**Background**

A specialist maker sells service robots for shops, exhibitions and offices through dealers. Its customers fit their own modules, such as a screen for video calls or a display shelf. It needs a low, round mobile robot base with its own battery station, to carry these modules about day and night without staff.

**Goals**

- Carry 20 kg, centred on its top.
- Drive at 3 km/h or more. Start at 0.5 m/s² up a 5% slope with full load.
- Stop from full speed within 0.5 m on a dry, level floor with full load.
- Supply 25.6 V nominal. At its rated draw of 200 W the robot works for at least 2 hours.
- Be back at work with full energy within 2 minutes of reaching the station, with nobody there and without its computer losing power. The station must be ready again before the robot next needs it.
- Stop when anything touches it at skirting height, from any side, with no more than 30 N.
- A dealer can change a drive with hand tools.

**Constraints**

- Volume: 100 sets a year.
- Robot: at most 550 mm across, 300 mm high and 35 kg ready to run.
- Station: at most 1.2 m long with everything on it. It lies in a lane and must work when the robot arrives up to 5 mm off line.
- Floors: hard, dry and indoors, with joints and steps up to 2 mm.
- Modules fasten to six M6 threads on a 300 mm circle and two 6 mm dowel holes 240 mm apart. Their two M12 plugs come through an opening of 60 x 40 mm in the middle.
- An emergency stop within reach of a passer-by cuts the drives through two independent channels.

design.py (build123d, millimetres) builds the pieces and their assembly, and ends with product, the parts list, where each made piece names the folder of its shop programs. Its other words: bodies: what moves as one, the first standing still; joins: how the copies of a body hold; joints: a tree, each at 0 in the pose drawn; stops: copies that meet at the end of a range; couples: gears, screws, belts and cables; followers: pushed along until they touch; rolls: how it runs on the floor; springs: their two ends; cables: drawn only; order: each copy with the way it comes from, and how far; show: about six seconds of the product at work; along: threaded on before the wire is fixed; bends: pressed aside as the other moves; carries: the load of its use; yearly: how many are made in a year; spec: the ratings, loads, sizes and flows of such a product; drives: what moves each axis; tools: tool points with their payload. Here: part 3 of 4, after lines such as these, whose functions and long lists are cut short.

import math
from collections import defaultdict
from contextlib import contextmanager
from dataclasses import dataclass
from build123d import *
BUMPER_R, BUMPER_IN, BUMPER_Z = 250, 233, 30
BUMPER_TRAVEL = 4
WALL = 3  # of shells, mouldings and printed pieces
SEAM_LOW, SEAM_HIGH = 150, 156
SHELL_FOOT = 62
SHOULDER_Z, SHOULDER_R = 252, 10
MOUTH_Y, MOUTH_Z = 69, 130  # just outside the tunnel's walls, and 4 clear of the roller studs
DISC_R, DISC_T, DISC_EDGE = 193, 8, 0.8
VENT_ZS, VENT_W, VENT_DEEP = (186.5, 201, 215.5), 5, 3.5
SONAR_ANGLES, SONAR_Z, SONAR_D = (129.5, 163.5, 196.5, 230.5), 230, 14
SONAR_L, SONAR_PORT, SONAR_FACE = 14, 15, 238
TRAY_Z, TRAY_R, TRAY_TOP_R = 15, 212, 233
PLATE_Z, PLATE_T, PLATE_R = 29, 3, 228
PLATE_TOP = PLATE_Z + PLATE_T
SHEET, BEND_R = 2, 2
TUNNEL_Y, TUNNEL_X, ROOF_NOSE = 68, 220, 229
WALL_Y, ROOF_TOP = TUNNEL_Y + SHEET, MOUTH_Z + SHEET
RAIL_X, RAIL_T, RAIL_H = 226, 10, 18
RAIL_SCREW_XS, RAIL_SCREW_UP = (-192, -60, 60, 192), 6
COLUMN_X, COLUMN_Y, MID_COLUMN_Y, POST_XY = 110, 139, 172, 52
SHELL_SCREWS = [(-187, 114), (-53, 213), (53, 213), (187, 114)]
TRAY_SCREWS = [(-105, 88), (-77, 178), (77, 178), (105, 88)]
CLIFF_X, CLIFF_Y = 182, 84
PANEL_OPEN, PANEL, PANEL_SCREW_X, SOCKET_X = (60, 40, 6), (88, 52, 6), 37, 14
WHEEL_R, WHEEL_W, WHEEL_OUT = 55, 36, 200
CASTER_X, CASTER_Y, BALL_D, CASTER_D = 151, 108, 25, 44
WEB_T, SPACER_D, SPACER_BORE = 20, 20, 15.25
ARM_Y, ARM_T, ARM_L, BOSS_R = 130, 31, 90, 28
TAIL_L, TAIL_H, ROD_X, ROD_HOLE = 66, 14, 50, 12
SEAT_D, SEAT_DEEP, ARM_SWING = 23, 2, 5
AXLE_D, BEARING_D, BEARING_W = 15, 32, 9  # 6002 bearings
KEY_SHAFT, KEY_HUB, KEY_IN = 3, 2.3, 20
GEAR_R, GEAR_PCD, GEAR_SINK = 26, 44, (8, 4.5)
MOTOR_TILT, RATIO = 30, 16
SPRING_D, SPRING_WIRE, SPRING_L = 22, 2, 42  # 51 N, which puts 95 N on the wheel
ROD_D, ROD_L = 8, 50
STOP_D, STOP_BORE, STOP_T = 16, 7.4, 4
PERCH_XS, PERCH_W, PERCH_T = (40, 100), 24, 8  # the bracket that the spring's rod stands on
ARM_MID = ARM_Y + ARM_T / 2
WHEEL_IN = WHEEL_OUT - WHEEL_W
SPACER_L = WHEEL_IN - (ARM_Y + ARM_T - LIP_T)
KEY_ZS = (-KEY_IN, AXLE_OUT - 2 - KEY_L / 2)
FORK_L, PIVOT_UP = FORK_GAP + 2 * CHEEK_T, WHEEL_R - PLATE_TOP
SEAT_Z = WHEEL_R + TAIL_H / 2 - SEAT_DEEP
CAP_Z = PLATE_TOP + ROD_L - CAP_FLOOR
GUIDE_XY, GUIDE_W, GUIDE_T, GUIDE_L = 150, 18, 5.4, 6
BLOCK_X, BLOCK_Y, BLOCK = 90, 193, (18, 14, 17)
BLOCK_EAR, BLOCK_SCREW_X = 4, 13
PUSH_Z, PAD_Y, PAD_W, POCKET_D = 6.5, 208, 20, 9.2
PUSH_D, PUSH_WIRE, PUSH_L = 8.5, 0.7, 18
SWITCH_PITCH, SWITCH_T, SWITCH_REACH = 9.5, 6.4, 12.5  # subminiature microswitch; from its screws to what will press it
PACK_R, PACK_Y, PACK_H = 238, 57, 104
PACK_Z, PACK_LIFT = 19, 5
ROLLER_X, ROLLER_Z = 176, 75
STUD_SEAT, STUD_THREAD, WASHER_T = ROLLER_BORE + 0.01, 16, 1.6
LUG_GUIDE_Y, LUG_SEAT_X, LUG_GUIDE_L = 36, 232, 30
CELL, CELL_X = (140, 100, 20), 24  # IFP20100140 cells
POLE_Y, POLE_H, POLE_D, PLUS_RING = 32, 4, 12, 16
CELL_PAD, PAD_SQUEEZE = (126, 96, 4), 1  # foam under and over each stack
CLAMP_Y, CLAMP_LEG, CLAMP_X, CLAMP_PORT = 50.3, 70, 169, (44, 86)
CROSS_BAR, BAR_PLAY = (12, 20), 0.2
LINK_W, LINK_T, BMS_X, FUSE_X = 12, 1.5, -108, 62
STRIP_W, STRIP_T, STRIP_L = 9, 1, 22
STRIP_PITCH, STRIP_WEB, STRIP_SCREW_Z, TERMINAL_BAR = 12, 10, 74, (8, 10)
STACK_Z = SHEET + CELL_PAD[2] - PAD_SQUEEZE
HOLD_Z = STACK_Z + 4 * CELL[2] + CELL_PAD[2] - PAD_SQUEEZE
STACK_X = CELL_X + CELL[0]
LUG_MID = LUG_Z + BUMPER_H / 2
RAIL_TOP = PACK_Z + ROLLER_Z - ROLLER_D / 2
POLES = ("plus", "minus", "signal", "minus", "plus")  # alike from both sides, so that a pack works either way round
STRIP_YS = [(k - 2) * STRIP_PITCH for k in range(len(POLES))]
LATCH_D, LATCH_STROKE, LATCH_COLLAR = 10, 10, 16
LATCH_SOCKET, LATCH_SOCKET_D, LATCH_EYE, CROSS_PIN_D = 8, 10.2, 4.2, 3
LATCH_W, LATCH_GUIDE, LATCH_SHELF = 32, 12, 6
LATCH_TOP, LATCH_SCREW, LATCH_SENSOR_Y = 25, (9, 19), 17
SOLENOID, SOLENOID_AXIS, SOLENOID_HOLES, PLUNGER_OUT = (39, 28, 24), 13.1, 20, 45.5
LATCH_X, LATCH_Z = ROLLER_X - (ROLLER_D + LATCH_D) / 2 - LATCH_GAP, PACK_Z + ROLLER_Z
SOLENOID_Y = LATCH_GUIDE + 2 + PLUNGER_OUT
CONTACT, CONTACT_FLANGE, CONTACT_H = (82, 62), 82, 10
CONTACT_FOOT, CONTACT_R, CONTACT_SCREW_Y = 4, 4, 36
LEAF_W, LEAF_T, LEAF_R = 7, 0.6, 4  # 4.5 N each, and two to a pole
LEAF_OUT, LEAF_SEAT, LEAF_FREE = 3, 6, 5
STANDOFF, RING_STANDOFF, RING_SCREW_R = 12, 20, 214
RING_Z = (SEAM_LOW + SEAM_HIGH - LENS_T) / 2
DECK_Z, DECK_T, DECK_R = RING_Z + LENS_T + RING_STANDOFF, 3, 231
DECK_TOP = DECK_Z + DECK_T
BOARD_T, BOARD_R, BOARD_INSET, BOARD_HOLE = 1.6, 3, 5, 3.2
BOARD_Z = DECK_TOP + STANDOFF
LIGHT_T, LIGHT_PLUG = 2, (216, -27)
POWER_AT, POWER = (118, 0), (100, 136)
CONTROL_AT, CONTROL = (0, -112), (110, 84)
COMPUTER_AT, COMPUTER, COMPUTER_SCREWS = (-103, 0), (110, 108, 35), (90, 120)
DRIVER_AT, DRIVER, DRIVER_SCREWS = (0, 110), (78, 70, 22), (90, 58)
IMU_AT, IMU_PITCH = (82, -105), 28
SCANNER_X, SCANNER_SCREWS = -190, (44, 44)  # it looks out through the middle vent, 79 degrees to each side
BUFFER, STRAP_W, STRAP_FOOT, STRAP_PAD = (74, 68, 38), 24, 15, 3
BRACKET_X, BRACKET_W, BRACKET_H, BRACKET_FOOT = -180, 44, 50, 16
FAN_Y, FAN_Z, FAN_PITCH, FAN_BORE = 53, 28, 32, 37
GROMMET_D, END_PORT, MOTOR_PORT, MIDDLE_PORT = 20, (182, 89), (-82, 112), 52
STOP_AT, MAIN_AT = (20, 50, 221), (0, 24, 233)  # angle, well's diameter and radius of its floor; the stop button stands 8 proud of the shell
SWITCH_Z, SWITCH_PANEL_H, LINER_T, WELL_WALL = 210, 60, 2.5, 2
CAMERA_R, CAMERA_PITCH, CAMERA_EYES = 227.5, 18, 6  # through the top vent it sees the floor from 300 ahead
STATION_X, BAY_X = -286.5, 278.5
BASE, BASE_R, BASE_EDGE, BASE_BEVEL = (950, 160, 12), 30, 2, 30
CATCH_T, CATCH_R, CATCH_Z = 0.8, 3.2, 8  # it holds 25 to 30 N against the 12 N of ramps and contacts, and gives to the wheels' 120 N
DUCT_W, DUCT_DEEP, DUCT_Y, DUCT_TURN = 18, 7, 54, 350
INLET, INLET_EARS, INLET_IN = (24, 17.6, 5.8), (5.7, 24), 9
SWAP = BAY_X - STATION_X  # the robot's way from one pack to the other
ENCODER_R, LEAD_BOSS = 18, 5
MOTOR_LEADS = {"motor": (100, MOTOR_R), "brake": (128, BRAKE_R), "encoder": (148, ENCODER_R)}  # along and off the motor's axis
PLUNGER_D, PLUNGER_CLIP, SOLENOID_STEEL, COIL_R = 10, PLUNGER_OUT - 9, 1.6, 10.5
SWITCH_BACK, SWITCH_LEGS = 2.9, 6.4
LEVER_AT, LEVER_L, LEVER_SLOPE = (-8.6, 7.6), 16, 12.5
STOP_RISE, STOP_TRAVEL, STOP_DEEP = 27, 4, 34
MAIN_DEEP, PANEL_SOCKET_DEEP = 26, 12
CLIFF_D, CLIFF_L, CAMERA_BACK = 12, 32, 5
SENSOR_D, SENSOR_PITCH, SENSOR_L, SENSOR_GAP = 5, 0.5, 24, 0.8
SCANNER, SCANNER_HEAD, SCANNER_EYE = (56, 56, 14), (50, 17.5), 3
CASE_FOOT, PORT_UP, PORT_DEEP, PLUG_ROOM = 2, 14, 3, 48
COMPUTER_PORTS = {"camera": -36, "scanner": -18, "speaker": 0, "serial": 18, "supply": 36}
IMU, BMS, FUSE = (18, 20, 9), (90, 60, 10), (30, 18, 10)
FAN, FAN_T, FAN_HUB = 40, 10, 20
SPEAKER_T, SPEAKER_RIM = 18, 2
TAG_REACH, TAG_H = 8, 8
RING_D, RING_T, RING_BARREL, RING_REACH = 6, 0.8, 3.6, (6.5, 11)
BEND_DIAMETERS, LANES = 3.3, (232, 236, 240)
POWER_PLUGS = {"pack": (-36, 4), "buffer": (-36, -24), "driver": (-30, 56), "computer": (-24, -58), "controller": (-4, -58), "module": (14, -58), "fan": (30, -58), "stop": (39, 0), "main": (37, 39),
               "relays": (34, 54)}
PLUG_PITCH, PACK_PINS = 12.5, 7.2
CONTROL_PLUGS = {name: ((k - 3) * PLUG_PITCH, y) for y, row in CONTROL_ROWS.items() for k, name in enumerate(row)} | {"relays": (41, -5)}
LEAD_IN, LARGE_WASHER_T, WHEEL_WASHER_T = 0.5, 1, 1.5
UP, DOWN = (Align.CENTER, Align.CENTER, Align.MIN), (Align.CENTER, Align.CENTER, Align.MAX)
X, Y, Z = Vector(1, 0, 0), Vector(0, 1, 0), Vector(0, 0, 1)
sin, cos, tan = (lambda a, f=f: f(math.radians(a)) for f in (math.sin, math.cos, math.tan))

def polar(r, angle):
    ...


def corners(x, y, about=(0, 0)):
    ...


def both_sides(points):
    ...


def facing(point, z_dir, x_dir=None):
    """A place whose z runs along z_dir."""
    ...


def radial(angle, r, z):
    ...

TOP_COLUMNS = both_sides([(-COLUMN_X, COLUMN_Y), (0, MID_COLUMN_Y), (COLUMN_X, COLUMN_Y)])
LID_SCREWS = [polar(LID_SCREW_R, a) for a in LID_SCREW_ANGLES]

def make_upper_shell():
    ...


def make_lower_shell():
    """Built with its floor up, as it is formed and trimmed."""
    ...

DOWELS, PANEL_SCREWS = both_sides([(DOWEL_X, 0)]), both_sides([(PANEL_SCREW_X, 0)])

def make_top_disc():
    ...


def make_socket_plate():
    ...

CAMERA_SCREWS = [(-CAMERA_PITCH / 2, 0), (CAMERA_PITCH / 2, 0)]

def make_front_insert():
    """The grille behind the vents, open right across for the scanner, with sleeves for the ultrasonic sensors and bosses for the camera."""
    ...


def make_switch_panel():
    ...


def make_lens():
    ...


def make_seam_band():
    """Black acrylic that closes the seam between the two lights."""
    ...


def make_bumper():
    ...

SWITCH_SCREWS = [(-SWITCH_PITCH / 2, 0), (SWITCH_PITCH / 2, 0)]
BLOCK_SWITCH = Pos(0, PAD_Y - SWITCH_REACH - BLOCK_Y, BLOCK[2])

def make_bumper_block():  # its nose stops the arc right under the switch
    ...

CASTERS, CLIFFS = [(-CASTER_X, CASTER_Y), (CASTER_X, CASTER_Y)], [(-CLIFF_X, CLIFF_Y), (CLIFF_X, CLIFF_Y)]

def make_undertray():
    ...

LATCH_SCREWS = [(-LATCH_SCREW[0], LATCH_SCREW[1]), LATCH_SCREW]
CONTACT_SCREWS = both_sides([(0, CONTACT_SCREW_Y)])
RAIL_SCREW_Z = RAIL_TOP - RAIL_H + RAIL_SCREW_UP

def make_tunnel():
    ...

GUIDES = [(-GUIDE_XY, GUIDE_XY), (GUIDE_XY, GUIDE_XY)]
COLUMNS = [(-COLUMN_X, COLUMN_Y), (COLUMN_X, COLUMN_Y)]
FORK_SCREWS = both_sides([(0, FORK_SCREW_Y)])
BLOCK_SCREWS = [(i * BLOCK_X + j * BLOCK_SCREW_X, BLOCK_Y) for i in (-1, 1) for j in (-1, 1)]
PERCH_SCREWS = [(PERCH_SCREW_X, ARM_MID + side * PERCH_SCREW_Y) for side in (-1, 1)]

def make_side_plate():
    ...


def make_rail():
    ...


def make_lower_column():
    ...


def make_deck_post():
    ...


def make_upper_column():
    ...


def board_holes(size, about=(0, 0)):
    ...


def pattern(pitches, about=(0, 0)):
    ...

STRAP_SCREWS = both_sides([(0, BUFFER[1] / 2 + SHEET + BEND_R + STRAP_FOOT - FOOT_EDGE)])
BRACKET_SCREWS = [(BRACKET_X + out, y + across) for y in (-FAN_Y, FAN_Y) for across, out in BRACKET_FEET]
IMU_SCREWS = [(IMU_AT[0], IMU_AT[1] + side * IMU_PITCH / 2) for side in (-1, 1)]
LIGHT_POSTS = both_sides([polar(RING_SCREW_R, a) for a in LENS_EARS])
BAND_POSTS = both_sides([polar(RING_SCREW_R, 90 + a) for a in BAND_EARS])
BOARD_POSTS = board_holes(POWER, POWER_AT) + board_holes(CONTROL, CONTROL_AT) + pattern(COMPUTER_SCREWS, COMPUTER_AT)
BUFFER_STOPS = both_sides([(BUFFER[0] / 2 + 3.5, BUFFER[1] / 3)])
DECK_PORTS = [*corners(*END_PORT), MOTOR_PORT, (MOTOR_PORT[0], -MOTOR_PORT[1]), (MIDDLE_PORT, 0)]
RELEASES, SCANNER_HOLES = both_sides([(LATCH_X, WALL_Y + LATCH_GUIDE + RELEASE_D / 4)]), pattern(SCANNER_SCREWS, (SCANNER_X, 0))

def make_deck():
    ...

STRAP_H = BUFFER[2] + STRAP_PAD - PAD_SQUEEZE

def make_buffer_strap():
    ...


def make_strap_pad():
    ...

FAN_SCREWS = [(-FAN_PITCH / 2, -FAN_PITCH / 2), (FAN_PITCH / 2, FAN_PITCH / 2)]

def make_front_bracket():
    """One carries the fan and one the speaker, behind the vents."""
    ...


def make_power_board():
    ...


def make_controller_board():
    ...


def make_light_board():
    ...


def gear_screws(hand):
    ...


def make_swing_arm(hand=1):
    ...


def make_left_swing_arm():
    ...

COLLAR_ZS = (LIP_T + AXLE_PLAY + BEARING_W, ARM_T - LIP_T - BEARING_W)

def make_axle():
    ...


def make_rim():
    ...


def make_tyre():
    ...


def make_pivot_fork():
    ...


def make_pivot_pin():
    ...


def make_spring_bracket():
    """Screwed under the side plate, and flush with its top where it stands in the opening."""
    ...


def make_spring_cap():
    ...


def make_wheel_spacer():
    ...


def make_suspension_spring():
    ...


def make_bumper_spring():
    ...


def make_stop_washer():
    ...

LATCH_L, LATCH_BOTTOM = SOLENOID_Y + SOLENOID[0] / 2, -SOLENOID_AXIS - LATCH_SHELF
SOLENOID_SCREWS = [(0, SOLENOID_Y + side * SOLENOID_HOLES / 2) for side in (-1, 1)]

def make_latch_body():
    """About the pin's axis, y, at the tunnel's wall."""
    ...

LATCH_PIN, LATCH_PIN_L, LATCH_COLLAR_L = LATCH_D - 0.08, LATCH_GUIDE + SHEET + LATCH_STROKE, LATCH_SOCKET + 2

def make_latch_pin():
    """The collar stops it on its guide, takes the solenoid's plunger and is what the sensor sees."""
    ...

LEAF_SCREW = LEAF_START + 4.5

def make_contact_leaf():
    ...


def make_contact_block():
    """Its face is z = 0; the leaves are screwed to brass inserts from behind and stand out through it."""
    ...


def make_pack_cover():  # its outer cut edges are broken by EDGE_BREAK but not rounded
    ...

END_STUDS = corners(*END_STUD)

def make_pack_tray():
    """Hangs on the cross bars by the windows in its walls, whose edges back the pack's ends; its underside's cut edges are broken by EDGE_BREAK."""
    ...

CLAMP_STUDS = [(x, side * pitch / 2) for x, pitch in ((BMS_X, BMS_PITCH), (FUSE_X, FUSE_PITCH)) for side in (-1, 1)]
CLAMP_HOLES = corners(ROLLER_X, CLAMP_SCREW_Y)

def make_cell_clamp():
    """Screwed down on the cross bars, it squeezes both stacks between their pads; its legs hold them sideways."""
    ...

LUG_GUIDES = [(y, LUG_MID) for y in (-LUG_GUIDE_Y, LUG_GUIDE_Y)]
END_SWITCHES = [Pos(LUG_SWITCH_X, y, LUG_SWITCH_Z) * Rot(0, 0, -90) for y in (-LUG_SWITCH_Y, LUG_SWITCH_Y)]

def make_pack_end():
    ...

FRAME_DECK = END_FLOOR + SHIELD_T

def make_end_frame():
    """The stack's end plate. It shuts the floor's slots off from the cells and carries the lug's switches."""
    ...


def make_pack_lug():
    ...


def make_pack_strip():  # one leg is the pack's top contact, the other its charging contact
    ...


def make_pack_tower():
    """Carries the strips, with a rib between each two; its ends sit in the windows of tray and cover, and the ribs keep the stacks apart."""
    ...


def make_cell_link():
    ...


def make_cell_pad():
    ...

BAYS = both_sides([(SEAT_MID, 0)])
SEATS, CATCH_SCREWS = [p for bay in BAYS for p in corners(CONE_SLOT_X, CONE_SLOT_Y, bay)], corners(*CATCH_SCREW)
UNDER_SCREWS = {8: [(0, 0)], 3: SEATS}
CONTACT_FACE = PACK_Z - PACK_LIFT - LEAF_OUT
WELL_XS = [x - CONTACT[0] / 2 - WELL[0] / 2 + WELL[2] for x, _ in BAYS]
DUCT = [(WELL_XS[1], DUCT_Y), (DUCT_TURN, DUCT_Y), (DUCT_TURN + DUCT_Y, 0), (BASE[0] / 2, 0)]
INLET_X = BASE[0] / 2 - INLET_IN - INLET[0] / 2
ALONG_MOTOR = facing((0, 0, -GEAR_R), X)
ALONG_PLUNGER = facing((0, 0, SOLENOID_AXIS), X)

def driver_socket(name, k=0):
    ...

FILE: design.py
def make_ring_terminal():
    """Its barrel runs along x and stands up from the ring's underside."""
    with BuildPart() as terminal:
        with BuildSketch():
            Circle(RING_D / 2)
            Rectangle(RING_REACH[0] + 1, RING_BARREL - 1, align=(Align.MIN, Align.CENTER))
            Circle(3.2 / 2, mode=Mode.SUBTRACT)
        extrude(amount=RING_T)
        with Locations(facing((RING_REACH[0], 0, RING_BARREL / 2 + 0.05), X)):
            Cylinder(RING_BARREL / 2, RING_REACH[1] - RING_REACH[0], align=UP)
    return terminal.part


# ======== Where each copy sits, and the order in which it goes in

PLACES, BODIES, JOINS, STEPS = defaultdict(list), defaultdict(list), [], [[]]
JOINTS, STOPS, COUPLES, SPRINGS, FOLLOWERS, DRIVES, WHEELS = [], [], [], [], [], [], []
SIDES = {"right": Location(), "left": Rot(0, 0, 180)}
FLIP, QUARTER = Rot(180, 0, 0), Rot(0, 0, -90)
HANDS = {"right": 1, "left": -1}
AXLES = {name: facing((0, hand * ARM_Y, WHEEL_R), hand * Y, -X) for name, hand in HANDS.items()}
GEARBOXES = {name: AXLES[name] * Rot(0, 0, hand * MOTOR_TILT) for name, hand in HANDS.items()}
MOTORS = {"right": GEARBOXES["right"], "left": GEARBOXES["left"] * Pos(0, 0, -2 * GEAR_R) * FLIP}  # each sits on its gearbox with its leads up
SHOULDER = Pos(0, 0, SEAM_HIGH)


def xyz(vector):
    return [round(c, 3) + 0.0 for c in Vector(vector)]


def point(at, *local):
    return (at * Pos(*local)).position


def toward(at, direction=Z):
    return point(at, *direction) - at.position


def above(at, points, z=0, turn=Location()):
    return [at * Pos(x, y, z) * turn for x, y in points]


def place(piece, *ats, body="chassis"):
    copies = [f"{piece}-{len(PLACES[piece]) + i + 1}" for i in range(len(ats))]
    PLACES[piece] += ats
    BODIES[body] += copies
    return copies


def put(copies, way=None, travel=0, **more):
    STEPS[-1].append({"put": copies, **({"from": xyz(way), "travel": travel} if way else {}), **more})
    return copies


def fit(piece, ats, travel=0, way=None, body="chassis", join=None):
    """Copies that come in from way, or else each from its own +z."""
    ats = ats if isinstance(ats, list) else [ats]
    copies, steps = place(piece, *ats, body=body), defaultdict(list)
    for at, copy in zip(ats, copies):
        steps[tuple(xyz(way or toward(at)))].append(copy)
    for direction, together in steps.items():
        put(together, direction if travel else None, travel)
    if join:
        JOINS.extend([copy, *join] for copy in copies)
    return copies


@contextmanager
def group(name, way=None, travel=0, **more):
    """What is built on the bench and goes in as one."""
    STEPS.append([])
    yield
    steps = STEPS.pop()
    STEPS[-1].append({"group": name, "steps": steps})
    put([f"@{name}"], way, travel, **more)


def joint(name, kind, on, at, axis, span=None, **more):
    """The body that a joint moves has the joint's name."""
    JOINTS.append({"name": name, "type": kind, "on": on, "moves": name, "at": xyz(at), "axis": xyz(axis), **({"range": list(span)} if span else {}), **more})


def coil(copy, at, length, seat, follower):
    SPRINGS.append({"copy": copy, "from": [seat, xyz(at.position)], "to": [follower, xyz(point(at, 0, 0, length))]})


def fit_switch(name, seat, body="chassis", turned_over=False):
    """A lever switch and its two screws; gives the lever's joint and copy."""
    at = seat * Pos(0, 0, SWITCH_T) * Rot(0, 180, 0) if turned_over else seat
    (_, lever) = put(place("Bumper switch", at, body=body) + place("Bumper switch lever", at, body=name), toward(seat), 100)
    fit("Tapping screw 2.2x13", above(seat, SWITCH_SCREWS, SWITCH_T), 100, body=body)
    joint(name, "hinge", body, point(at, *LEVER_AT, SWITCH_T / 2), -toward(at), (0, LEVER_SLOPE - 2))
    return name, lever


def leaf_terminals(at):
    """Where the ring terminals lie on a contact block's leaves, each with its barrel uppermost."""
    lay = Pos(0, 0, -RING_T) * Rot(0, 0, 180) if toward(at).Z > 0 else Rot(0, 180, 0)
    return above(at, [(LEAF_SCREW, y) for y in STRIP_YS], -LEAF_SEAT - LEAF_T, lay)


def fit_contacts(name, at, body, way, travel):
    # Each screw has a locking patch and clamps terminal and leaf on its brass insert, which is melted in with a hot tip
    roots = [(LEAF_SCREW, y) for y in STRIP_YS]
    with group(f"{name} contacts", way, travel):
        (block,) = fit("Contact block", at, body=body)
        fit("Insert M3", above(at, roots, -LEAF_SEAT, FLIP), 20, body=body, join=(block, "press"))
        fit("Contact leaf", above(at, [(0, y) for y in STRIP_YS], 0, QUARTER), 20, -toward(at), body)
        fit("Ring terminal", leaf_terminals(at), 20, -toward(at), body)
        fit("Button screw M3x5", above(at, roots, -LEAF_SEAT - LEAF_T - RING_T, FLIP), 20, body=body)
    fit("Countersunk screw M3x10", above(at, CONTACT_SCREWS, -CONTACT_H, FLIP), 30, body=body)


ROOF_CONTACTS = Pos(0, 0, ROOF_TOP + CONTACT_FOOT - CONTACT_H) * Rot(0, 180, 0)
LATCH = Pos(LATCH_X, WALL_Y, LATCH_Z)
SOLENOID_AT = LATCH * Pos(0, SOLENOID_Y, -SOLENOID_AXIS) * QUARTER
SENSOR_AT = LATCH * Pos(0, LATCH_SENSOR_Y, -LATCH_COLLAR / 2 - SENSOR_GAP)
BLOCKS = above(Location(), [(-BLOCK_X, BLOCK_Y), (BLOCK_X, BLOCK_Y)], PLATE_TOP)
LATCH_OPEN = {}


def fit_frame():
    (tunnel,) = fit("Tunnel", Pos(0, 0, PLATE_Z))
    lying = {"right": Pos(0, 0, PLATE_Z), "left": Pos(0, 0, PLATE_TOP) * FLIP}  # the left plate is the right one turned over
    plates = {name: fit("Side plate", at, 30, HANDS[name] * Y, join=(tunnel, "weld"))[0] for name, at in lying.items()}
    for side in SIDES.values():
        put(place("Rail", side * facing((0, TUNNEL_Y, RAIL_TOP - RAIL_H), -Y)), path=[xyz(toward(side, -Y) * 20), [0, 0, -100]])
        fit("Cap screw M4x10", [side * facing((x, WALL_Y, RAIL_SCREW_Z), Y) for x in RAIL_SCREW_XS], 180)
    posts = corners(POST_XY, POST_XY)
    fit("Deck post", above(Location(), posts, ROOF_TOP), 20)
    fit("Button screw M6x12", above(Location(), posts, MOUTH_Z, FLIP), 130)
    fit_contacts("roof", ROOF_CONTACTS, "chassis", Z, 70)
    fit("Lock nut M3", above(Location(), CONTACT_SCREWS, MOUTH_Z, FLIP), 130)
    return plates


def fit_latch(name, side):
    latch, out, at = f"{name} latch", toward(side, Y), side * LATCH
    pin_at, spring_at = at * facing((0, LATCH_GUIDE, 0), Y), side * SOLENOID_AT * ALONG_PLUNGER * Pos(0, 0, SOLENOID[0] / 2)
    with group(f"{latch} unit", out, 170):
        (body,) = fit("Latch body", at)
        with group(f"{name} solenoid", out, 100):
            frame, plunger, spring = put(place("Solenoid", side * SOLENOID_AT) + place("Solenoid plunger", side * SOLENOID_AT, body=latch) + place("Solenoid spring", spring_at))
            (pin,) = fit("Latch pin", pin_at, 20, -out, latch)
            fit("Spring pin", pin_at * facing((0, 0, LATCH_COLLAR_L - LATCH_SOCKET + LATCH_EYE), X), 30, body=latch, join=(pin, "press"))
        fit("Cap screw M3x8", above(at, SOLENOID_SCREWS, LATCH_BOTTOM, FLIP), 20)
        fit("Latch sensor", side * SENSOR_AT, 30, -Z)
        fit("Thin nut M5", at * Pos(0, LATCH_SENSOR_Y, LATCH_BOTTOM) * FLIP, 30)
    fit("Cap screw M4x20", [at * facing((x, LATCH_GUIDE, z), Y) for x, z in LATCH_SCREWS], 160)
    put(place("Lock nut M4", *[at * facing((x, -SHEET, z), -Y) for x, z in LATCH_SCREWS]), path=[xyz(-out * 20), [0, 0, -130]])
    joint(latch, "slide", "chassis", pin_at.position, out, (0, LATCH_STROKE))
    STOPS.extend([{"joint": latch, "at": 0, "between": [pin, body]}, {"joint": latch, "at": LATCH_STROKE, "between": [plunger, frame]}])
    coil(spring, spring_at, PLUNGER_CLIP - SOLENOID[0] / 2, "chassis", latch)
    DRIVES.append({"joint": latch, "by": [frame, plunger], "rated": 3, "peak": 30, "speed": 100})
    LATCH_OPEN.update({copy: xyz(out * LATCH_STROKE) for copy in BODIES[latch]})


def fit_casters(name, side):
    for at, end in zip(above(side, CASTERS), ("front", "rear") if name == "right" else ("rear", "front")):
        ball, centre = f"{name} {end} ball", at * Pos(0, 0, BALL_D / 2)
        copies = put(place("Caster", at) + place("Caster ball", centre, body=ball), -Z, 30)
        joint(ball, "hinge", "chassis", centre.position, Y)  # it rolls every way
        WHEELS.append([ball, copies[1]])
    fit("Lock nut M8", above(side, CASTERS, PLATE_TOP), 130)
    fit("Cliff sensor", above(side, CLIFFS, PLATE_Z), 50, -Z)
    fit("Thin nut M12", above(side, CLIFFS, PLATE_TOP), 130)

def fit_drive(name, side, plate):
    """It is changed from below: take off the undertray, unscrew the spring's bracket, let the arm swing down and unscrew the fork."""
    arm, wheel, rotor = (f"{name} {part}" for part in ("arm", "wheel", "rotor"))
    hand, axle, motor, out = HANDS[name], AXLES[name], MOTORS[name], toward(side, Y)
    middle = Pos(0, hand * ARM_MID, 0)
    hub, fork, rod = axle * Location((0, 0, WHEEL_IN - ARM_Y), 90), middle * Pos(-ARM_L, 0, PLATE_TOP) * side, middle * Pos(ROD_X, 0, 0)
    keys = [axle * facing((0, AXLE_D / 2 - KEY_SHAFT, z), Y, Z) for z in KEY_ZS]
    (bracket,) = fit("Spring bracket", middle * Pos(0, 0, PLATE_TOP), 40, -Z)
    fit("Cap screw M3x8", above(Location(), [(x, hand * y) for x, y in PERCH_SCREWS], PLATE_TOP - PERCH_T, FLIP), 40, join=(plate, "glue"))
    (lower_stop,) = fit("Stop washer", rod * Pos(0, 0, PLATE_TOP), 130)
    with group(f"{name} drive", Z, 170):
        (swing_arm,) = fit("Swing arm" if hand > 0 else "Left swing arm", axle, body=arm)
        fit("Pivot bush", [axle * Pos(ARM_L, 0, ARM_T), axle * Pos(ARM_L, 0, 0) * FLIP], 20, body=arm, join=(swing_arm, "press"))
        with group(f"{name} axle", -out, 70):
            (shaft,) = fit("Axle", axle, body=wheel)
            for z, way in ((COLLAR_ZS[0] - BEARING_W, -out), (COLLAR_ZS[1], out)):
                inner, _ = put(place("Axle bearing inner ring", axle * Pos(0, 0, z), body=wheel) + place("Axle bearing outer ring", axle * Pos(0, 0, z), body=arm), way, 60)
                JOINS.append([inner, shaft, "press"])
            fit("Key", keys[0], 20, body=wheel, join=(shaft, "press"))
        unit = place("Gearbox", GEARBOXES[name], body=arm) + [place(piece, motor, body=arm)[0] for piece in ("Motor stator", "Motor brake", "Motor encoder")]
        (output,), (spindle,) = place("Gearbox output", axle, body=wheel), place("Motor rotor", motor, body=rotor)
        put([*unit, output, spindle], -out, 50)
        fit("Cap screw M4x35", above(axle, gear_screws(hand), ARM_T - GEAR_SINK[1]), 70, body=arm)
        fit("Wheel spacer", hub * Pos(0, 0, -SPACER_L), 40, body=wheel)
        fit("Key", keys[1], 50, body=wheel, join=(shaft, "press"))
        with group(f"{name} wheel and tyre", out, 40):
            (rim,) = fit("Rim", hub, body=wheel)
            (tyre,) = put(place("Tyre", hub, body=wheel), in_place="poured")  # moulded and cured on the rim in a heated press
            JOINS.append([tyre, rim, "overmould"])
        fit("Wheel washer", hub * Pos(0, 0, WEB_T), 30, body=wheel)
        fit("Cap screw M6x16", hub * Pos(0, 0, WEB_T + WHEEL_WASHER_T), 40, body=wheel, join=(shaft, "glue"))
        (foot,) = fit("Pivot fork", fork, 60, -Z)
        pin_at = fork * facing((0, FORK_L / 2, PIVOT_UP), Y)
        (pin,) = fit("Pivot pin", pin_at, 70)
        fit("Circlip", pin_at * Pos(0, 0, -FORK_L - 1.1), 20, toward(side, -X), join=(pin, "snap"))
    fit("Cap screw M5x12", above(fork, FORK_SCREWS, -PLATE_T, FLIP), 40, join=(foot, "glue"))
    with group(f"{name} spring", Z, 150):
        (cap,) = fit("Spring cap", rod * Pos(0, 0, CAP_Z))
        (screw,) = fit("Spring rod", rod * Pos(0, 0, PLATE_TOP + ROD_L), 100, join=(bracket, "glue"))
        (upper_stop,) = fit("Stop washer", rod * Pos(0, 0, CAP_Z - STOP_T), 70, -Z, join=(screw, "press"))  # stretched over the rod
        (spring,) = fit("Suspension spring", rod * Pos(0, 0, SEAT_Z), 90, -Z)
    joint(arm, "hinge", "chassis", point(fork, 0, 0, PIVOT_UP), Y, (-ARM_SWING, ARM_SWING))
    joint(wheel, "hinge", arm, axle.position, Y)
    joint(rotor, "hinge", arm, (motor * ALONG_MOTOR).position, toward(motor, X))
    STOPS.extend({"joint": arm, "at": angle, "between": [swing_arm, stop]} for angle, stop in ((-ARM_SWING, upper_stop), (ARM_SWING, lower_stop)))
    coil(spring, rod * Pos(0, 0, SEAT_Z), SPRING_L, arm, "chassis")
    COUPLES.append({"follows": rotor, "drive": wheel, "ratio": RATIO * hand, "between": [spindle, output], "unit": True})
    DRIVES.append({"joint": wheel, "by": [unit[1], spindle], "rated": 3.4, "peak": 8, "speed": 6 * 3000 / RATIO, "brake": True})
    WHEELS.insert(0, [wheel, tyre])


def fit_bumper(name, side):
    bumper, out, levers = f"{name} bumper", toward(side, Y), []
    for k, block in enumerate(BLOCKS):
        with group(f"{bumper} block {k + 1}", Z, 130):
            (stop,) = fit("Bumper block", side * block)
            levers.append(fit_switch(f"{bumper} switch {k + 1}", side * block * BLOCK_SWITCH, turned_over=not k))  # each lever points to its end of the arc
        spring_at = side * block * facing((0, 0, PUSH_Z), Y)
        coil(*fit("Bumper spring", spring_at, 50), spring_at, PUSH_L, "chassis", bumper)
    fit("Cap screw M3x8", above(side, BLOCK_SCREWS, PLATE_TOP + BLOCK_EAR), 130)
    (arc,) = fit("Bumper", side * Pos(0, 0, BUMPER_Z), 180, out, bumper)
    guides = fit("Bumper guide", above(side, GUIDES, PLATE_TOP + GUIDE_L), 130)
    fit("Nut M4", above(side, GUIDES, PLATE_Z, FLIP), 40)
    joint(bumper, "slide", "chassis", point(side, 0, GUIDE_XY, PLATE_TOP), -out, (0, BUMPER_TRAVEL))  # it also swings a degree about either guide
    STOPS.extend([{"joint": bumper, "at": 0, "between": [arc, guides[0]]}, {"joint": bumper, "at": BUMPER_TRAVEL, "between": [arc, stop]}])
    FOLLOWERS.extend({"joint": switch, "between": [lever, arc], "toward": -1} for switch, lever in levers)


def fit_lower_skin():
    for side in SIDES.values():
        fit("Lower column", above(side, COLUMNS, PLATE_TOP), 150)
        fit("Cap screw M6x16", above(side, COLUMNS, PLATE_Z, FLIP), 50)
        fit("Standoff M4x30", above(side, SHELL_SCREWS, PLATE_TOP), 150)
        fit("Nut M4", above(side, SHELL_SCREWS, PLATE_Z, FLIP), 40)
        fit("Standoff M3x12", above(side, TRAY_SCREWS, PLATE_Z, FLIP), 40)
        fit("Undertray", side * Pos(0, 0, TRAY_Z), 40, -Z)
        fit("Button screw M3x6", above(side, TRAY_SCREWS, TRAY_Z, FLIP), 30)
    fit("Lower shell", Pos(0, 0, SEAM_LOW) * FLIP, 130, Z)
    screws = both_sides(SHELL_SCREWS)
    fit("Large washer M4", above(Location(), screws, SHELL_FOOT + WALL), 130)
    fit("Button screw M4x10", above(Location(), screws, SHELL_FOOT + WALL + LARGE_WASHER_T), 130)


BRACKETS = above(Location(), [(BRACKET_X, FAN_Y), (BRACKET_X, -FAN_Y)], DECK_TOP, QUARTER)
FAN_AT, SPEAKER_AT = (at * facing((0, SHEET, FAN_Z), Y) for at in BRACKETS)
LIGHT_AT = Pos(0, 0, DECK_Z - STANDOFF) * FLIP
COMPUTER_PLACE, DRIVER_PLACE, SCANNER_AT = Pos(*COMPUTER_AT, BOARD_Z), Pos(*DRIVER_AT, DECK_TOP), Pos(SCANNER_X, 0, DECK_TOP)


def fit_deck():
    origin = Location()
    with group("deck with its boards", Z, 60):
        (deck,) = fit("Deck", Pos(0, 0, DECK_Z))
        fit("Grommet", above(origin, DECK_PORTS, DECK_Z), 20, join=(deck, "snap"))
        put(place("Scanner base", SCANNER_AT) + place("Scanner head", SCANNER_AT, body="scanner"), Z, 40)
        fit("Cap screw M3x8", above(origin, SCANNER_HOLES, DECK_Z, FLIP), 20)
        fit("Standoff M3x20", above(origin, BAND_POSTS, DECK_Z, FLIP), 40)
        fit("Seam band", [side * Pos(0, 0, RING_Z) * Rot(0, 0, 90) for side in SIDES.values()], 20, -Z)
        fit("Standoff M3x12", above(origin, LIGHT_POSTS, DECK_Z, FLIP), 40)
        for colour, side in zip(("Red", "White"), SIDES.values()):
            put(place(f"{colour} light board", side * LIGHT_AT), path=[xyz(-Z * 3), xyz(toward(side, X) * 90)])
        fit("Standoff M3x6", above(origin, LIGHT_POSTS, DECK_Z - STANDOFF - LIGHT_T, FLIP), 30)
        for colour, side in zip(("Red", "White"), SIDES.values()):
            fit(f"{colour} lens", side * Pos(0, 0, RING_Z), 20, -Z)
        fit("Button screw M3x8", above(origin, LIGHT_POSTS + BAND_POSTS, RING_Z, FLIP), 20)
        with group("fan on its bracket", Z, 70):
            fit("Front bracket", BRACKETS[0])
            put(place("Fan frame", FAN_AT) + place("Fan rotor", FAN_AT, body="fan"), X, 20)
            fit("Cap screw M3x16", above(FAN_AT, FAN_SCREWS, FAN_T), 30)
            fit("Lock nut M3", above(FAN_AT, FAN_SCREWS, -SHEET, FLIP), 30)
        with group("speaker on its bracket", Z, 70):
            fit("Front bracket", BRACKETS[1])
            fit("Speaker", SPEAKER_AT, 30)
            fit("Button screw M3x8", above(SPEAKER_AT, FAN_SCREWS, SPEAKER_RIM), 30)
            fit("Lock nut M3", above(SPEAKER_AT, FAN_SCREWS, -SHEET, FLIP), 30)
        fit("Standoff M3x12", above(origin, BOARD_POSTS + BUFFER_STOPS, DECK_TOP), 70)
        for piece, at in (("Power board", Pos(*POWER_AT, BOARD_Z)), ("Controller board", Pos(*CONTROL_AT, BOARD_Z)), ("Motor driver", DRIVER_PLACE), ("Inertial unit", Pos(*IMU_AT, DECK_TOP))):
            fit(piece, at, 70)
        fit("Buffer battery", Pos(0, 0, DECK_TOP), 70)
        with group("strap with its pad", Z, 70):
            (strap,) = fit("Buffer strap", Pos(0, 0, DECK_TOP))
            fit("Strap pad", Pos(0, 0, DECK_TOP + STRAP_H - STRAP_PAD), 50, -Z, join=(strap, "glue"))
        on_deck = STRAP_SCREWS + BRACKET_SCREWS + IMU_SCREWS + pattern(DRIVER_SCREWS, DRIVER_AT)
        fit("Button screw M3x6", above(origin, on_deck, DECK_TOP + SHEET) + above(origin, board_holes(POWER, POWER_AT) + board_holes(CONTROL, CONTROL_AT), BOARD_Z + BOARD_T), 70)
        middle = both_sides([(0, MID_COLUMN_Y)])
        fit("Upper column", above(origin, middle, DECK_TOP), 80)
        fit("Lock nut M6", above(origin, middle, DECK_Z, FLIP), 40)
    fit("Button screw M6x12", above(origin, corners(POST_XY, POST_XY), DECK_TOP), 90)
    fit("Upper column", above(origin, both_sides(COLUMNS), DECK_TOP), 90)
    fit("Computer", COMPUTER_PLACE, 70)
    fit("Button screw M3x6", above(origin, pattern(COMPUTER_SCREWS, COMPUTER_AT), BOARD_Z + CASE_FOOT), 70)
    joint("scanner", "hinge", "chassis", SCANNER_AT.position, Z)
    joint("fan", "hinge", "chassis", FAN_AT.position, X)


SONARS = [radial(a, SONAR_FACE, SONAR_Z) for a in SONAR_ANGLES]
STOP_PLACE, MAIN_PLACE = (radial(a, floor, SWITCH_Z) for a, _, floor in (STOP_AT, MAIN_AT))
CAMERA_AT = radial(180, CAMERA_R, VENT_ZS[2])
PANEL_SOCKETS = above(Location(), both_sides([(SOCKET_X, 0)]), SHOULDER_Z)


def fit_lid():
    origin = Location()
    with group("lid", Z, 110):
        (shell,) = fit("Upper shell", SHOULDER)
        with group("top disc with its sockets", Z, 30):
            fit("Top disc", Pos(0, 0, SHOULDER_Z))
            with group("socket plate with its sockets", -Z, 20):
                fit("Socket plate", Pos(0, 0, SHOULDER_Z - SHEET))
                fit("Module socket", PANEL_SOCKETS, 20)
                fit("Panel nut", [at * Pos(0, 0, -SHEET) * FLIP for at in PANEL_SOCKETS], 20)
            fit("Button screw M4x6", above(origin, PANEL_SCREWS, SHOULDER_Z - SHEET, FLIP), 20)
        fit("Large washer M4", above(origin, LID_SCREWS, SHOULDER_Z - WALL, FLIP), 100)
        fit("Button screw M4x10", above(origin, LID_SCREWS, SHOULDER_Z - WALL - LARGE_WASHER_T, FLIP), 110)
        with group("front insert with its sensors", path=[[20, 0, 0], [0, 0, -100]]):
            (insert,) = fit("Front insert", SHOULDER, join=(shell, "glue"))
            fit("Docking camera", CAMERA_AT, 30, X)
            fit("Tapping screw 2.2x6.5", above(CAMERA_AT, CAMERA_SCREWS, -BOARD_T, FLIP), 30)
        fit("Ultrasonic sensor", SONARS, 30, join=(insert, "glue"))
        (panel,) = put(place("Switch panel", SHOULDER), path=[[-20, 0, 0], [0, 0, -100]])
        JOINS.append([panel, shell, "glue"])
        body, head = put(place("Stop button body", STOP_PLACE) + place("Stop button head", STOP_PLACE, body="stop button"), toward(STOP_PLACE), 70)
        fit("Main switch", MAIN_PLACE, 50)
        for at in (STOP_PLACE, MAIN_PLACE):
            fit("Panel nut", at * Pos(0, 0, -WELL_WALL) * FLIP, 50)
    fit("Countersunk screw M6x16", above(origin, TOP_COLUMNS, SHOULDER_Z + DISC_T), 30)
    joint("stop button", "slide", "chassis", STOP_PLACE.position, -toward(STOP_PLACE), (0, STOP_TRAVEL))


PACKS = {"pack": Pos(0, 0, PACK_Z), "spare pack": Pos(-SWAP, 0, PACK_Z - PACK_LIFT)}
ENDS = {"rear": Location(), "front": Rot(0, 0, 180)}
CELL_ZS = [STACK_Z + (k + 0.5) * CELL[2] for k in range(4)]
POLE_X = CELL_X - POLE_H
LINKS = [facing((POLE_X, POLE_Y * (-1) ** k, (CELL_ZS[k] + CELL_ZS[k + 1]) / 2), -X, Z) for k in range(3)]
TAGS = [facing((POLE_X, -POLE_Y, z), -X, -Y) for z in (CELL_ZS[0], CELL_ZS[3])]  # they point away from the links
STRIP_SCREWS = [facing((-STRIP_WEB, y, STRIP_SCREW_Z), -X, Z) for y in STRIP_YS]
STRIP_TERMINALS = [at * Pos(0, 0, STRIP_T) for at in STRIP_SCREWS]
CLAMP_TOP, PAD_X = HOLD_Z + SHEET, CELL_X + 1 + CELL_PAD[0] / 2


def fit_pack_end(pack, name, at):
    lug, out = f"{pack} {name} lug", toward(at, X)
    with group(f"{pack} {name} end", Z, 120):
        (end,) = fit("Pack end", at, body=pack)
        seats = [at * facing((LUG_SEAT_X, y, z), X) for y, z in LUG_GUIDES]
        for seat in seats:
            coil(*fit("Bumper spring", seat * Pos(0, 0, -PUSH_L), 40, body=pack), seat * Pos(0, 0, -PUSH_L), PUSH_L, pack, lug)
        with group(f"{lug} with its inserts", out, 60):
            (nose,) = fit("Pack lug", at, body=lug)
            fit("Insert M5", [seat * FLIP for seat in seats], 40, body=lug, join=(nose, "press"))  # melted in with a hot tip
        guides = fit("Lug guide", [seat * FLIP * Pos(0, 0, LUG_GUIDE_L) for seat in seats], 100, body=lug)
    fit("End frame", at, 120, body=pack)
    fit("Lock nut M3", above(at, END_STUDS[1::2], FRAME_DECK), 120, body=pack)
    for k, seat in enumerate(END_SWITCHES):
        switch, lever = fit_switch(f"{lug} switch {k + 1}", at * seat, pack, turned_over=bool(k))
        FOLLOWERS.append({"joint": switch, "between": [lever, nose], "toward": -1})
    joint(lug, "slide", pack, point(at, LUG_SEAT_X, 0, LUG_MID), -out, (0, BUMPER_TRAVEL))  # it also rocks a few degrees
    STOPS.extend([{"joint": lug, "at": 0, "between": [guides[0], end]}, {"joint": lug, "at": BUMPER_TRAVEL, "between": [nose, end]}])


def fit_pack(pack, way, travel, **more):
    # Cells and pads are stuck with double-sided tape, which is slit to change them; the pole screws have a locking patch
    at = PACKS[pack]
    with group(f"{pack} unit", way, travel, **more):
        (tray,) = fit("Pack tray", at, body=pack)
        fit("Clinch stud M3", above(at, END_STUDS), 20, -Z, pack, (tray, "press"))
        for turns, (name, end) in enumerate(ENDS.items()):
            stack = at * end
            fit_pack_end(pack, name, stack)
            (under,) = fit("Cell pad", stack * Pos(PAD_X, 0, SHEET), 100, body=pack, join=(tray, "glue"))
            with group(f"{pack} {name} stack", Z, 100):
                # Every other cell lies turned over, and the front stack starts the other way up: from the front top tag (minus)
                # the eight run down, across and up in series to the rear top tag (plus)
                for k, z in enumerate(CELL_ZS):
                    (under,) = fit("Cell", stack * Pos(CELL_X, 0, z) * Rot(180 * (k + turns), 0, 0), 20 * bool(k), Z, pack, (under, "glue"))
                fit("Cell link", [stack * link for link in LINKS], 20, body=pack)
                fit("Cable tag", [stack * tag for tag in TAGS], 20, body=pack)
                fit("Button screw M4x6", [stack * facing((POLE_X - LINK_T, y, z), -X) for y in (-POLE_Y, POLE_Y) for z in CELL_ZS], 20, body=pack)
        with group(f"{pack} tower with its strips", Z, 110):
            (tower,) = fit("Pack tower", at, body=pack)
            fit("Insert M3", [at * seat for seat in STRIP_SCREWS], 30, body=pack, join=(tower, "press"))
            fit("Pack strip", above(at, [(0, y) for y in STRIP_YS], 0, QUARTER), 60, -X, pack)
            fit("Ring terminal", [at * seat for seat in STRIP_TERMINALS], 30, body=pack)
            fit("Button screw M3x6", [at * seat * Pos(0, 0, RING_T) for seat in STRIP_TERMINALS], 30, body=pack)
        rear_bar, front_bar = fit("Cross bar", above(at, both_sides([(ROLLER_X, 0)]), ROLLER_Z), 120, Y, pack)
        with group(f"{pack} clamp with its board and fuse", Z, 110):
            (clamp,) = fit("Cell clamp", at * Pos(0, 0, HOLD_Z - CLAMP_LEG), body=pack)
            fit("Clinch stud M3x10", above(at, CLAMP_STUDS, HOLD_Z), 90, -Z, pack, (clamp, "press"))
            fit("Cell pad", above(at, both_sides([(PAD_X, 0)]), HOLD_Z - CELL_PAD[2]), 80, -Z, pack, (clamp, "glue"))
            fit("Battery management board", at * Pos(BMS_X, 0, CLAMP_TOP), 30, body=pack)
            fit("Fuse holder", at * Pos(FUSE_X, 0, CLAMP_TOP), 30, body=pack)
            fit("Lock nut M3", above(at, CLAMP_STUDS, CLAMP_TOP + CASE_FOOT), 30, body=pack)
        fit("Button screw M4x10", above(at, CLAMP_HOLES, CLAMP_TOP), 40, body=pack)
        fit("Pack cover", at, 110, body=pack)
        for k, (x, y) in enumerate(corners(ROLLER_X, PACK_Y)):
            roller, seat = f"{pack} roller {k + 1}", at * facing((x, y + math.copysign(WASHER_T, y), ROLLER_Z), Y * y / PACK_Y)
            with group(f"{roller} on its stud", toward(seat), 30):
                (stud,) = fit("Roller stud", seat, body=pack, join=(rear_bar if x > 0 else front_bar, "glue"))  # threadlocker
                inner, _ = put(place("Roller inner ring", seat, body=pack) + place("Roller outer ring", seat, body=roller), -toward(seat), 30)
                JOINS.append([inner, stud, "press"])
                fit("Washer M6", seat * FLIP, 30, body=pack)
            joint(roller, "hinge", pack, seat.position, Y)


STATION = Pos(STATION_X, 0, 0)
BAY_CONTACTS = above(STATION, BAYS, CONTACT_FACE)
INLET_AT = STATION * Pos(INLET_X, 0, DUCT_DEEP - INLET[2])


def fit_station():
    with group("station unit", -X, 1000):
        (plate,) = fit("Station plate", STATION, body="station")
        fit("Seat", above(STATION, SEATS, BASE[2]), 20, body="station")
        fit("Station catch", [STATION * side * QUARTER for side in SIDES.values()], 20, body="station")
        fit("Button screw M4x6", above(STATION, CATCH_SCREWS, CATCH_Z + CATCH_T), 20, body="station")
        fit("Post", STATION * Pos(0, 0, BASE[2]), 20, body="station")
        for screw, points in zip(("Countersunk screw M8x25", "Countersunk screw M3x10"), UNDER_SCREWS.values()):
            fit(screw, above(STATION, points, 0, FLIP), 30, body="station")
        for name, at in zip(("near bay", "far bay"), BAY_CONTACTS):
            fit_contacts(name, at, "station", -Z, 30)
        fit("Charge inlet", INLET_AT, 20, -Z, "station", (plate, "glue"))  # its ears take the pull of the charger's lead, a flat floor cable that runs on down the middle of the lane
        fit("Duct cover", STATION, 20, -Z, "station", (plate, "glue"))


PLATES = fit_frame()
for name, side in SIDES.items():
    fit_casters(name, side)
    fit_drive(name, side, PLATES[name])
    fit_bumper(name, side)
    fit_latch(name, side)
fit_lower_skin()
fit_deck()
fit_lid()
UNLATCHED = {f"{name} latch": LATCH_STROKE for name in SIDES}
# Behind the robot the pack also sinks off the rails' ramps onto its seats
joint("pack", "slide", "chassis", PACKS["pack"].position, X, (0, SWAP), comes_out=True, after=UNLATCHED)
fit_pack("pack", X, SWAP, aside=LATCH_OPEN)
joint("station", "slide", "chassis", STATION.position, -X, (-SWAP, 2 * SWAP), loose=True, after={"pack": SWAP, "spare pack": PACK_LIFT, **UNLATCHED})
fit_station()
# The rails lift one end of the spare pack and then the other, and it moves 9 along to the catch
joint("spare pack", "slide", "station", PACKS["spare pack"].position, Z, (0, PACK_LIFT), loose=True)
fit_pack("spare pack", Z, 120)

# ======== Wiring

# Each lead ends in a plug, a ring tag or a solder joint, is tied or taped along its way, and has a service loop to lid and deck
CABLES, COLOURS = [], {"plus": "red", "minus": "black", "signal": "white"}


def cable(d, *corner_points, at=Location(), body="chassis", colour="black", start=None):
    """A cable along straight lines with its corners bent; start is a first point on another body."""
    points = [point(at, *p) for p in corner_points]
    ways = [(b - a).normalized() for a, b in zip(points, points[1:])]
    through = [(points[0], ways[0])]
    for p, before, after in zip(points[1:], ways, ways[1:]):
        reach = BEND_DIAMETERS * d * tan(before.get_angle(after) / 2)
        through += [(p - before * reach, before), (p + after * reach, after)]
    through.append((points[-1], ways[-1]))
    kept = [through[0]] + [(p, way) for (last, _), (p, way) in zip(through, through[1:]) if (p - last).dot(way) > 0.5]
    CABLES.append({"d": d, "finish": f"{colour} plastic", "through": ([start] if start else []) + [[body, xyz(p), xyz(way)] for p, way in kept]})


def plug(board, name, across=0):
    (x, y), (dx, dy) = (POWER_AT, POWER_PLUGS[name]) if board == "power" else (CONTROL_AT, CONTROL_PLUGS[name])
    return x + dx, y + dy + across, BOARD_Z + BOARD_T


def over(a, b, lane, *via):
    """Up from a, along a lane under the lid, and down to b."""
    return [tuple(a), *[(x, y, lane) for x, y, *_ in (tuple(a), *via, tuple(b))], tuple(b)]


def computer_port(name, lane):
    """The last points of a cable that runs along a lane, turns beside the computer and goes straight into its plug."""
    x, y, z = point(COMPUTER_PLACE, COMPUTER_PORTS[name], COMPUTER[1] / 2 - PORT_DEEP, PORT_UP)
    return [(x, y + PLUG_ROOM, lane), (x, y + PLUG_ROOM, z), (x, y, z)]


def barrel_end(terminal):
    return point(terminal, RING_REACH[1], 0, RING_BARREL / 2)


def driver_port(name, k=0):
    return tuple(point(DRIVER_PLACE, *driver_socket(name, k), DRIVER[2] - PORT_DEEP))


def wire_side(name, side):
    low, under = LANES[0], DECK_Z - 35

    def to_controller(d, source, points, end, slot):
        """From a part beside the tunnel, up through the deck's bushing at that end."""
        x, y = end * (CLIFF_X + slot[0]), CLIFF_Y + slot[1]
        rise = [tuple(point(side, *p)) for p in (*points, *[(x, y, under)] * bool(any(slot)))]
        target = plug("controller", f"{name} {source}")
        cable(d, *rise[:-1], *over(rise[-1], target, low + 3 * abs(slot[0] > 0), *[(rise[-1][0], target[1])] * (name == "right")), colour="grey")

    for end, letter in ((1, "A"), (-1, "B")):
        to_controller(3, f"cliff {letter}", [(end * CLIFF_X, CLIFF_Y, PLATE_Z + CLIFF_L)], end, (0, 0))
        x, y, z = point(Pos(end * BLOCK_X, BLOCK_Y, PLATE_TOP) * BLOCK_SWITCH, 0, -SWITCH_BACK - SWITCH_LEGS, SWITCH_T / 2)
        to_controller(2.4, f"bumper {letter}", [(x, y, z), (x, y - 9, z), (x, y - 9, under), (end * (COLUMN_X + 30), y - 16, under)], end, (-2, 5))
    x, y, z = point(SOLENOID_AT, 0, 0, SOLENOID_AXIS + COIL_R)
    to_controller(3, "latch", [(x, y, z), (x, y, under)], 1, (-6, 4))
    x, y, z = point(SENSOR_AT, 0, 0, -SENSOR_L)
    to_controller(2.4, "latch sensor", [(x, y, z), (x, y, z - 12), (CLIFF_X + 6, y + 15, z - 12), (CLIFF_X + 6, y + 15, under - 20)], 1, (4, 4))
    x, y, z = point(LIGHT_AT, *polar(*LIGHT_PLUG), LIGHT_T)
    to_controller(2.4, "light", [(x, y, z), (x, y, under)], 1, (2, 10))
    for k, (d, (along, off)) in enumerate(zip((5, 3, 4), MOTOR_LEADS.values())):
        boss, slot = point(MOTORS[name], along, off + LEAD_BOSS, -GEAR_R), (MOTOR_PORT[0] + 4.5 - 5 * k, HANDS[name] * (MOTOR_PORT[1] - 3 * (k % 2)), DECK_Z - 4)
        cable(d, *over(slot, driver_port(name, k - 1), LANES[2]), colour="orange" if k == 0 else "black", start=[f"{name} arm", xyz(boss), xyz(toward(MOTORS[name], Y))])


def wire_deck():
    low, middle, high = LANES
    targets = {"minus": plug("power", "pack", -PACK_PINS / 2), "plus": plug("power", "pack", PACK_PINS / 2), "signal": plug("controller", "pack signal")}
    for terminal, pole in zip(leaf_terminals(ROOF_CONTACTS), POLES):
        x, y, z = barrel_end(terminal)
        lane = {"minus": low - 16, "plus": low - 8, "signal": low}[pole]
        cable(3, (x, y, z), (MIDDLE_PORT, y, z), *over((MIDDLE_PORT, y / 4, DECK_Z - 8), targets[pole], lane), colour=COLOURS[pole])
    cable(5, *over((BUFFER[0] / 2 - 11, POWER_PLUGS["buffer"][1], DECK_TOP + BUFFER[2]), plug("power", "buffer"), middle), colour="red")
    cable(6, *over(plug("power", "driver"), driver_port("supply"), low), colour="red")
    cable(4, *over(plug("power", "controller"), plug("controller", "supply"), low))
    x, y, z = plug("power", "computer")
    cable(4, (x, y, z), (x, y, high), (40, 45, high), *computer_port("supply", high))
    x, y, z = plug("controller", "computer")
    cable(3, (x, y, z), (x, y, middle), *computer_port("serial", middle), colour="blue")
    cable(3, *over(plug("controller", "driver"), driver_port("bus"), middle, (-40, 0)), colour="blue")
    cable(3, *over((*IMU_AT, DECK_TOP + IMU[2]), plug("controller", "inertial unit"), low - 20), colour="grey")
    cable(3, *over(plug("power", "relays"), plug("controller", "relays"), middle), colour="grey")
    for name, at, deep, lane in (("stop", STOP_PLACE, STOP_DEEP, low - 6), ("main", MAIN_PLACE, MAIN_DEEP, SWITCH_Z)):
        x, y, z = plug("power", name)
        cable(4, tuple(point(at, 0, 0, -deep)), tuple(point(at, 0, 0, -deep - 16)), (x, y, lane), (x, y, z), colour="yellow" if name == "stop" else "black")
    for at, target in zip(PANEL_SOCKETS, (plug("power", "module"), plug("controller", "module"))):
        cable(3, *over(point(at, 0, 0, -PANEL_SOCKET_DEEP), target, low - 4))
    cable(2.4, *over(point(BRACKETS[0], 0, SHEET + FAN_T / 2, FAN_Z + FAN / 2), plug("power", "fan"), high, (BRACKET_X + SHEET + FAN_T / 2, -66)))
    x, y, z = point(SPEAKER_AT, 0, 0, SPEAKER_T - 4)
    cable(2.4, (x, y, z + 12), (x, y, middle), *computer_port("speaker", middle))
    x, y, z = point(CAMERA_AT, 0, 0, -CAMERA_BACK)
    cable(3, (x, y, z), (x + 13, y, z), (x + 13, y, high + 2), *computer_port("camera", high + 2))
    z = DECK_TOP + STANDOFF / 2 - 1
    cable(3, (SCANNER_X + SCANNER[0] / 2, 0, z), (COMPUTER_AT[0] + COMPUTER_PORTS["scanner"], 0, z), *computer_port("scanner", z))
    for k, at in enumerate(SONARS):
        (x, y, z), outer = plug("controller", f"sonar {k + 1}"), k in (0, 3)
        back, turn = point(at, 0, 0, -SONAR_L), point(at, 0, 0, -SONAR_L - (16 if outer else 52))
        trunk = [(-168 + 3 * k, 100)] * (k == 0) + [(-168 + 3 * k, CONTROL_AT[1] + 3 * k), (x, CONTROL_AT[1] + 3 * k)] if k < 3 else [(x, turn.Y)]
        cable(2.4, tuple(back), tuple(turn), *[(u, v, SONAR_Z) for u, v in trunk], (x, y, SONAR_Z), (x, y, z), colour="grey")

def wire_pack(pack, at):
    def lead(d, colour, *points):
        cable(d, *points, at=at, body=pack, colour=colour)

    (x, y, low), (_, _, high) = (point(tag, TAG_REACH, 0, TAG_H) for tag in TAGS)
    lane, (near, far), edge, (fuse_in, fuse_out) = CLAMP_TOP + 5, (BMS_X + BMS[0] / 2, BMS_X - BMS[0] / 2), BMS[1] / 2, (FUSE_X + FUSE[0] / 2, FUSE_X - FUSE[0] / 2)
    lead(3, "black", (x, y, low), (2, y, low), (2, -y, low), (-x, -y, low))  # from the rear stack's minus to the front stack's plus, with a plug in it
    lead(3, "red", (x, y, high), (2, y, high), (2, y, lane), (fuse_in + 14, y, lane), (fuse_in + 14, 0, lane), (fuse_in, 0, lane))
    lead(3, "black", (-x, -y, high), (-2, -y, high), (-2, -y, lane), (near - 26, -y, lane), (near - 26, edge, lane))
    for terminal, pole in zip(STRIP_TERMINALS, POLES):
        u, v, w = barrel_end(terminal)
        side, level = math.copysign(1, v), lane + 2 * (pole == "plus")
        onward = [(u, side * 45, level), (20, side * 45, level), (fuse_out - 12, side * 4, level), (fuse_out, side * 4, level)] if pole == "plus" else [(near, v, level)]
        lead(3, COLOURS[pole], (u, v, w), (u, v, level), *onward)
    # The board reads all nine nodes: its minus lead, the six links, the lead between the stacks, and the pack's plus, which also feeds it
    taps = [point(end * link, 0, math.copysign(3, link.position.Y), LINK_T) for end in ENDS.values() for link in LINKS] + [(x, y, low), (x, y, high)]
    for k, (u, v, w) in enumerate(taps):
        up, side, level = math.copysign((11, 9, 7, 11, 9, 7, 6, 4)[k], u), math.copysign(1, v), CLAMP_TOP + 3.5 + 0.7 * k
        rise = [(up, side * (POLE_Y + 3), w + 12)] * (k > 5)
        lead(1.2, "yellow", (u, v, w), (up, v, w), *rise, *[(p, side * q, level) for p, q in ((up, POLE_Y + 3), (near - 4 - 2 * k, POLE_Y + 3), (near - 4 - 2 * k, edge))])
    for end, sign in zip(ENDS.values(), (1, -1)):
        for switch in END_SWITCHES:
            u, v, w = point(end * switch, 0, -SWITCH_BACK - SWITCH_LEGS / 2, SWITCH_T / 2 + 1.4)
            out, side = sign * (ROLLER_X + CROSS_BAR[0]), math.copysign(1, v)
            onward = [(STACK_X, v, lane), (fuse_in + 30, side * 50, lane), (far + 15, side * 50, lane), (far + 15, side * edge, lane)] if sign > 0 else [(far, v, lane)]
            lead(2, "grey", (u, v, w), (u, v, w + 12), (out, v, w + 32), (out, v, lane), *onward)


def wire_station():
    for bay, (at, well) in enumerate(zip(BAY_CONTACTS, WELL_XS)):
        for k, (terminal, pole) in enumerate(zip(leaf_terminals(at), POLES)):
            x, y, z = barrel_end(terminal) - STATION.position
            slot, level = 3 * (2 - k), z - 3 * bay
            x_up, skew = well - slot, slot * tan(22.5)
            cable(2.2, (x, y, z), (x_up, y, z), (x_up, DUCT_Y + slot, level), (DUCT[1][0] + skew, DUCT_Y + slot, level), (DUCT[2][0] + skew, slot, level),
                  (INLET_X - INLET[0] / 2, slot, level), at=STATION, body="station", colour=COLOURS[pole])


for name, side in SIDES.items():
    wire_side(name, side)
wire_deck()
for pack, at in PACKS.items():
    wire_pack(pack, at)
wire_station()

if __name__ == "__main__":
    def copies(piece, shape):
        return [at * shape for at in PLACES[piece]]

    assembly = Compound(children=[
        *copies("Tunnel", make_tunnel()),  # Tunnel
        *copies("Side plate", make_side_plate()),  # Side plate
        *copies("Rail", make_rail()),  # Rail
        *copies("Deck post", make_deck_post()),  # Deck post
        *copies("Lower column", make_lower_column()),  # Lower column
        *copies("Upper column", make_upper_column()),  # Upper column
        *copies("Deck", make_deck()),  # Deck
        *copies("Top disc", make_top_disc()),  # Top disc
        *copies("Upper shell", make_upper_shell()),  # Upper shell
        *copies("Lower shell", make_lower_shell()),  # Lower shell
        *copies("Undertray", make_undertray()),  # Undertray
        *copies("Bumper", make_bumper()),  # Bumper
        *copies("Seam band", make_seam_band()),  # Seam band
        *copies("White lens", make_lens()),  # White lens
        *copies("Red lens", make_lens()),  # Red lens
        *copies("Front insert", make_front_insert()),  # Front insert
        *copies("Switch panel", make_switch_panel()),  # Switch panel
        *copies("Socket plate", make_socket_plate()),  # Socket plate
        *copies("Bumper block", make_bumper_block()),  # Bumper block
        *copies("Bumper spring", make_bumper_spring()),  # Bumper spring
        *copies("Swing arm", make_swing_arm()),  # Swing arm
        *copies("Left swing arm", make_left_swing_arm()),  # Left swing arm
        *copies("Axle", make_axle()),  # Axle
        *copies("Wheel spacer", make_wheel_spacer()),  # Wheel spacer
        *copies("Rim", make_rim()),  # Rim
        *copies("Tyre", make_tyre()),  # Tyre
        *copies("Pivot fork", make_pivot_fork()),  # Pivot fork
        *copies("Pivot pin", make_pivot_pin()),  # Pivot pin
        *copies("Spring bracket", make_spring_bracket()),  # Spring bracket
        *copies("Spring cap", make_spring_cap()),  # Spring cap
        *copies("Suspension spring", make_suspension_spring()),  # Suspension spring
        *copies("Stop washer", make_stop_washer()),  # Stop washer
        *copies("Latch body", make_latch_body()),  # Latch body
        *copies("Latch pin", make_latch_pin()),  # Latch pin
        *copies("Contact block", make_contact_block()),  # Contact block
        *copies("Contact leaf", make_contact_leaf()),  # Contact leaf
        *copies("Front bracket", make_front_bracket()),  # Front bracket
        *copies("Buffer strap", make_buffer_strap()),  # Buffer strap
        *copies("Strap pad", make_strap_pad()),  # Strap pad
        *copies("Power board", make_power_board()),  # Power board
        *copies("Controller board", make_controller_board()),  # Controller board
        *copies("White light board", make_light_board()),  # White light board
        *copies("Red light board", make_light_board()),  # Red light board
        *copies("Pack tray", make_pack_tray()),  # Pack tray
        *copies("Pack cover", make_pack_cover()),  # Pack cover
        *copies("Pack end", make_pack_end()),  # Pack end
        *copies("Pack lug", make_pack_lug()),  # Pack lug
        *copies("End frame", make_end_frame()),  # End frame
        *copies("Cell clamp", make_cell_clamp()),  # Cell clamp
        *copies("Pack tower", make_pack_tower()),  # Pack tower
        *copies("Pack strip", make_pack_strip()),  # Pack strip
        *copies("Cell link", make_cell_link()),  # Cell link
        *copies("Cell pad", make_cell_pad()),  # Cell pad
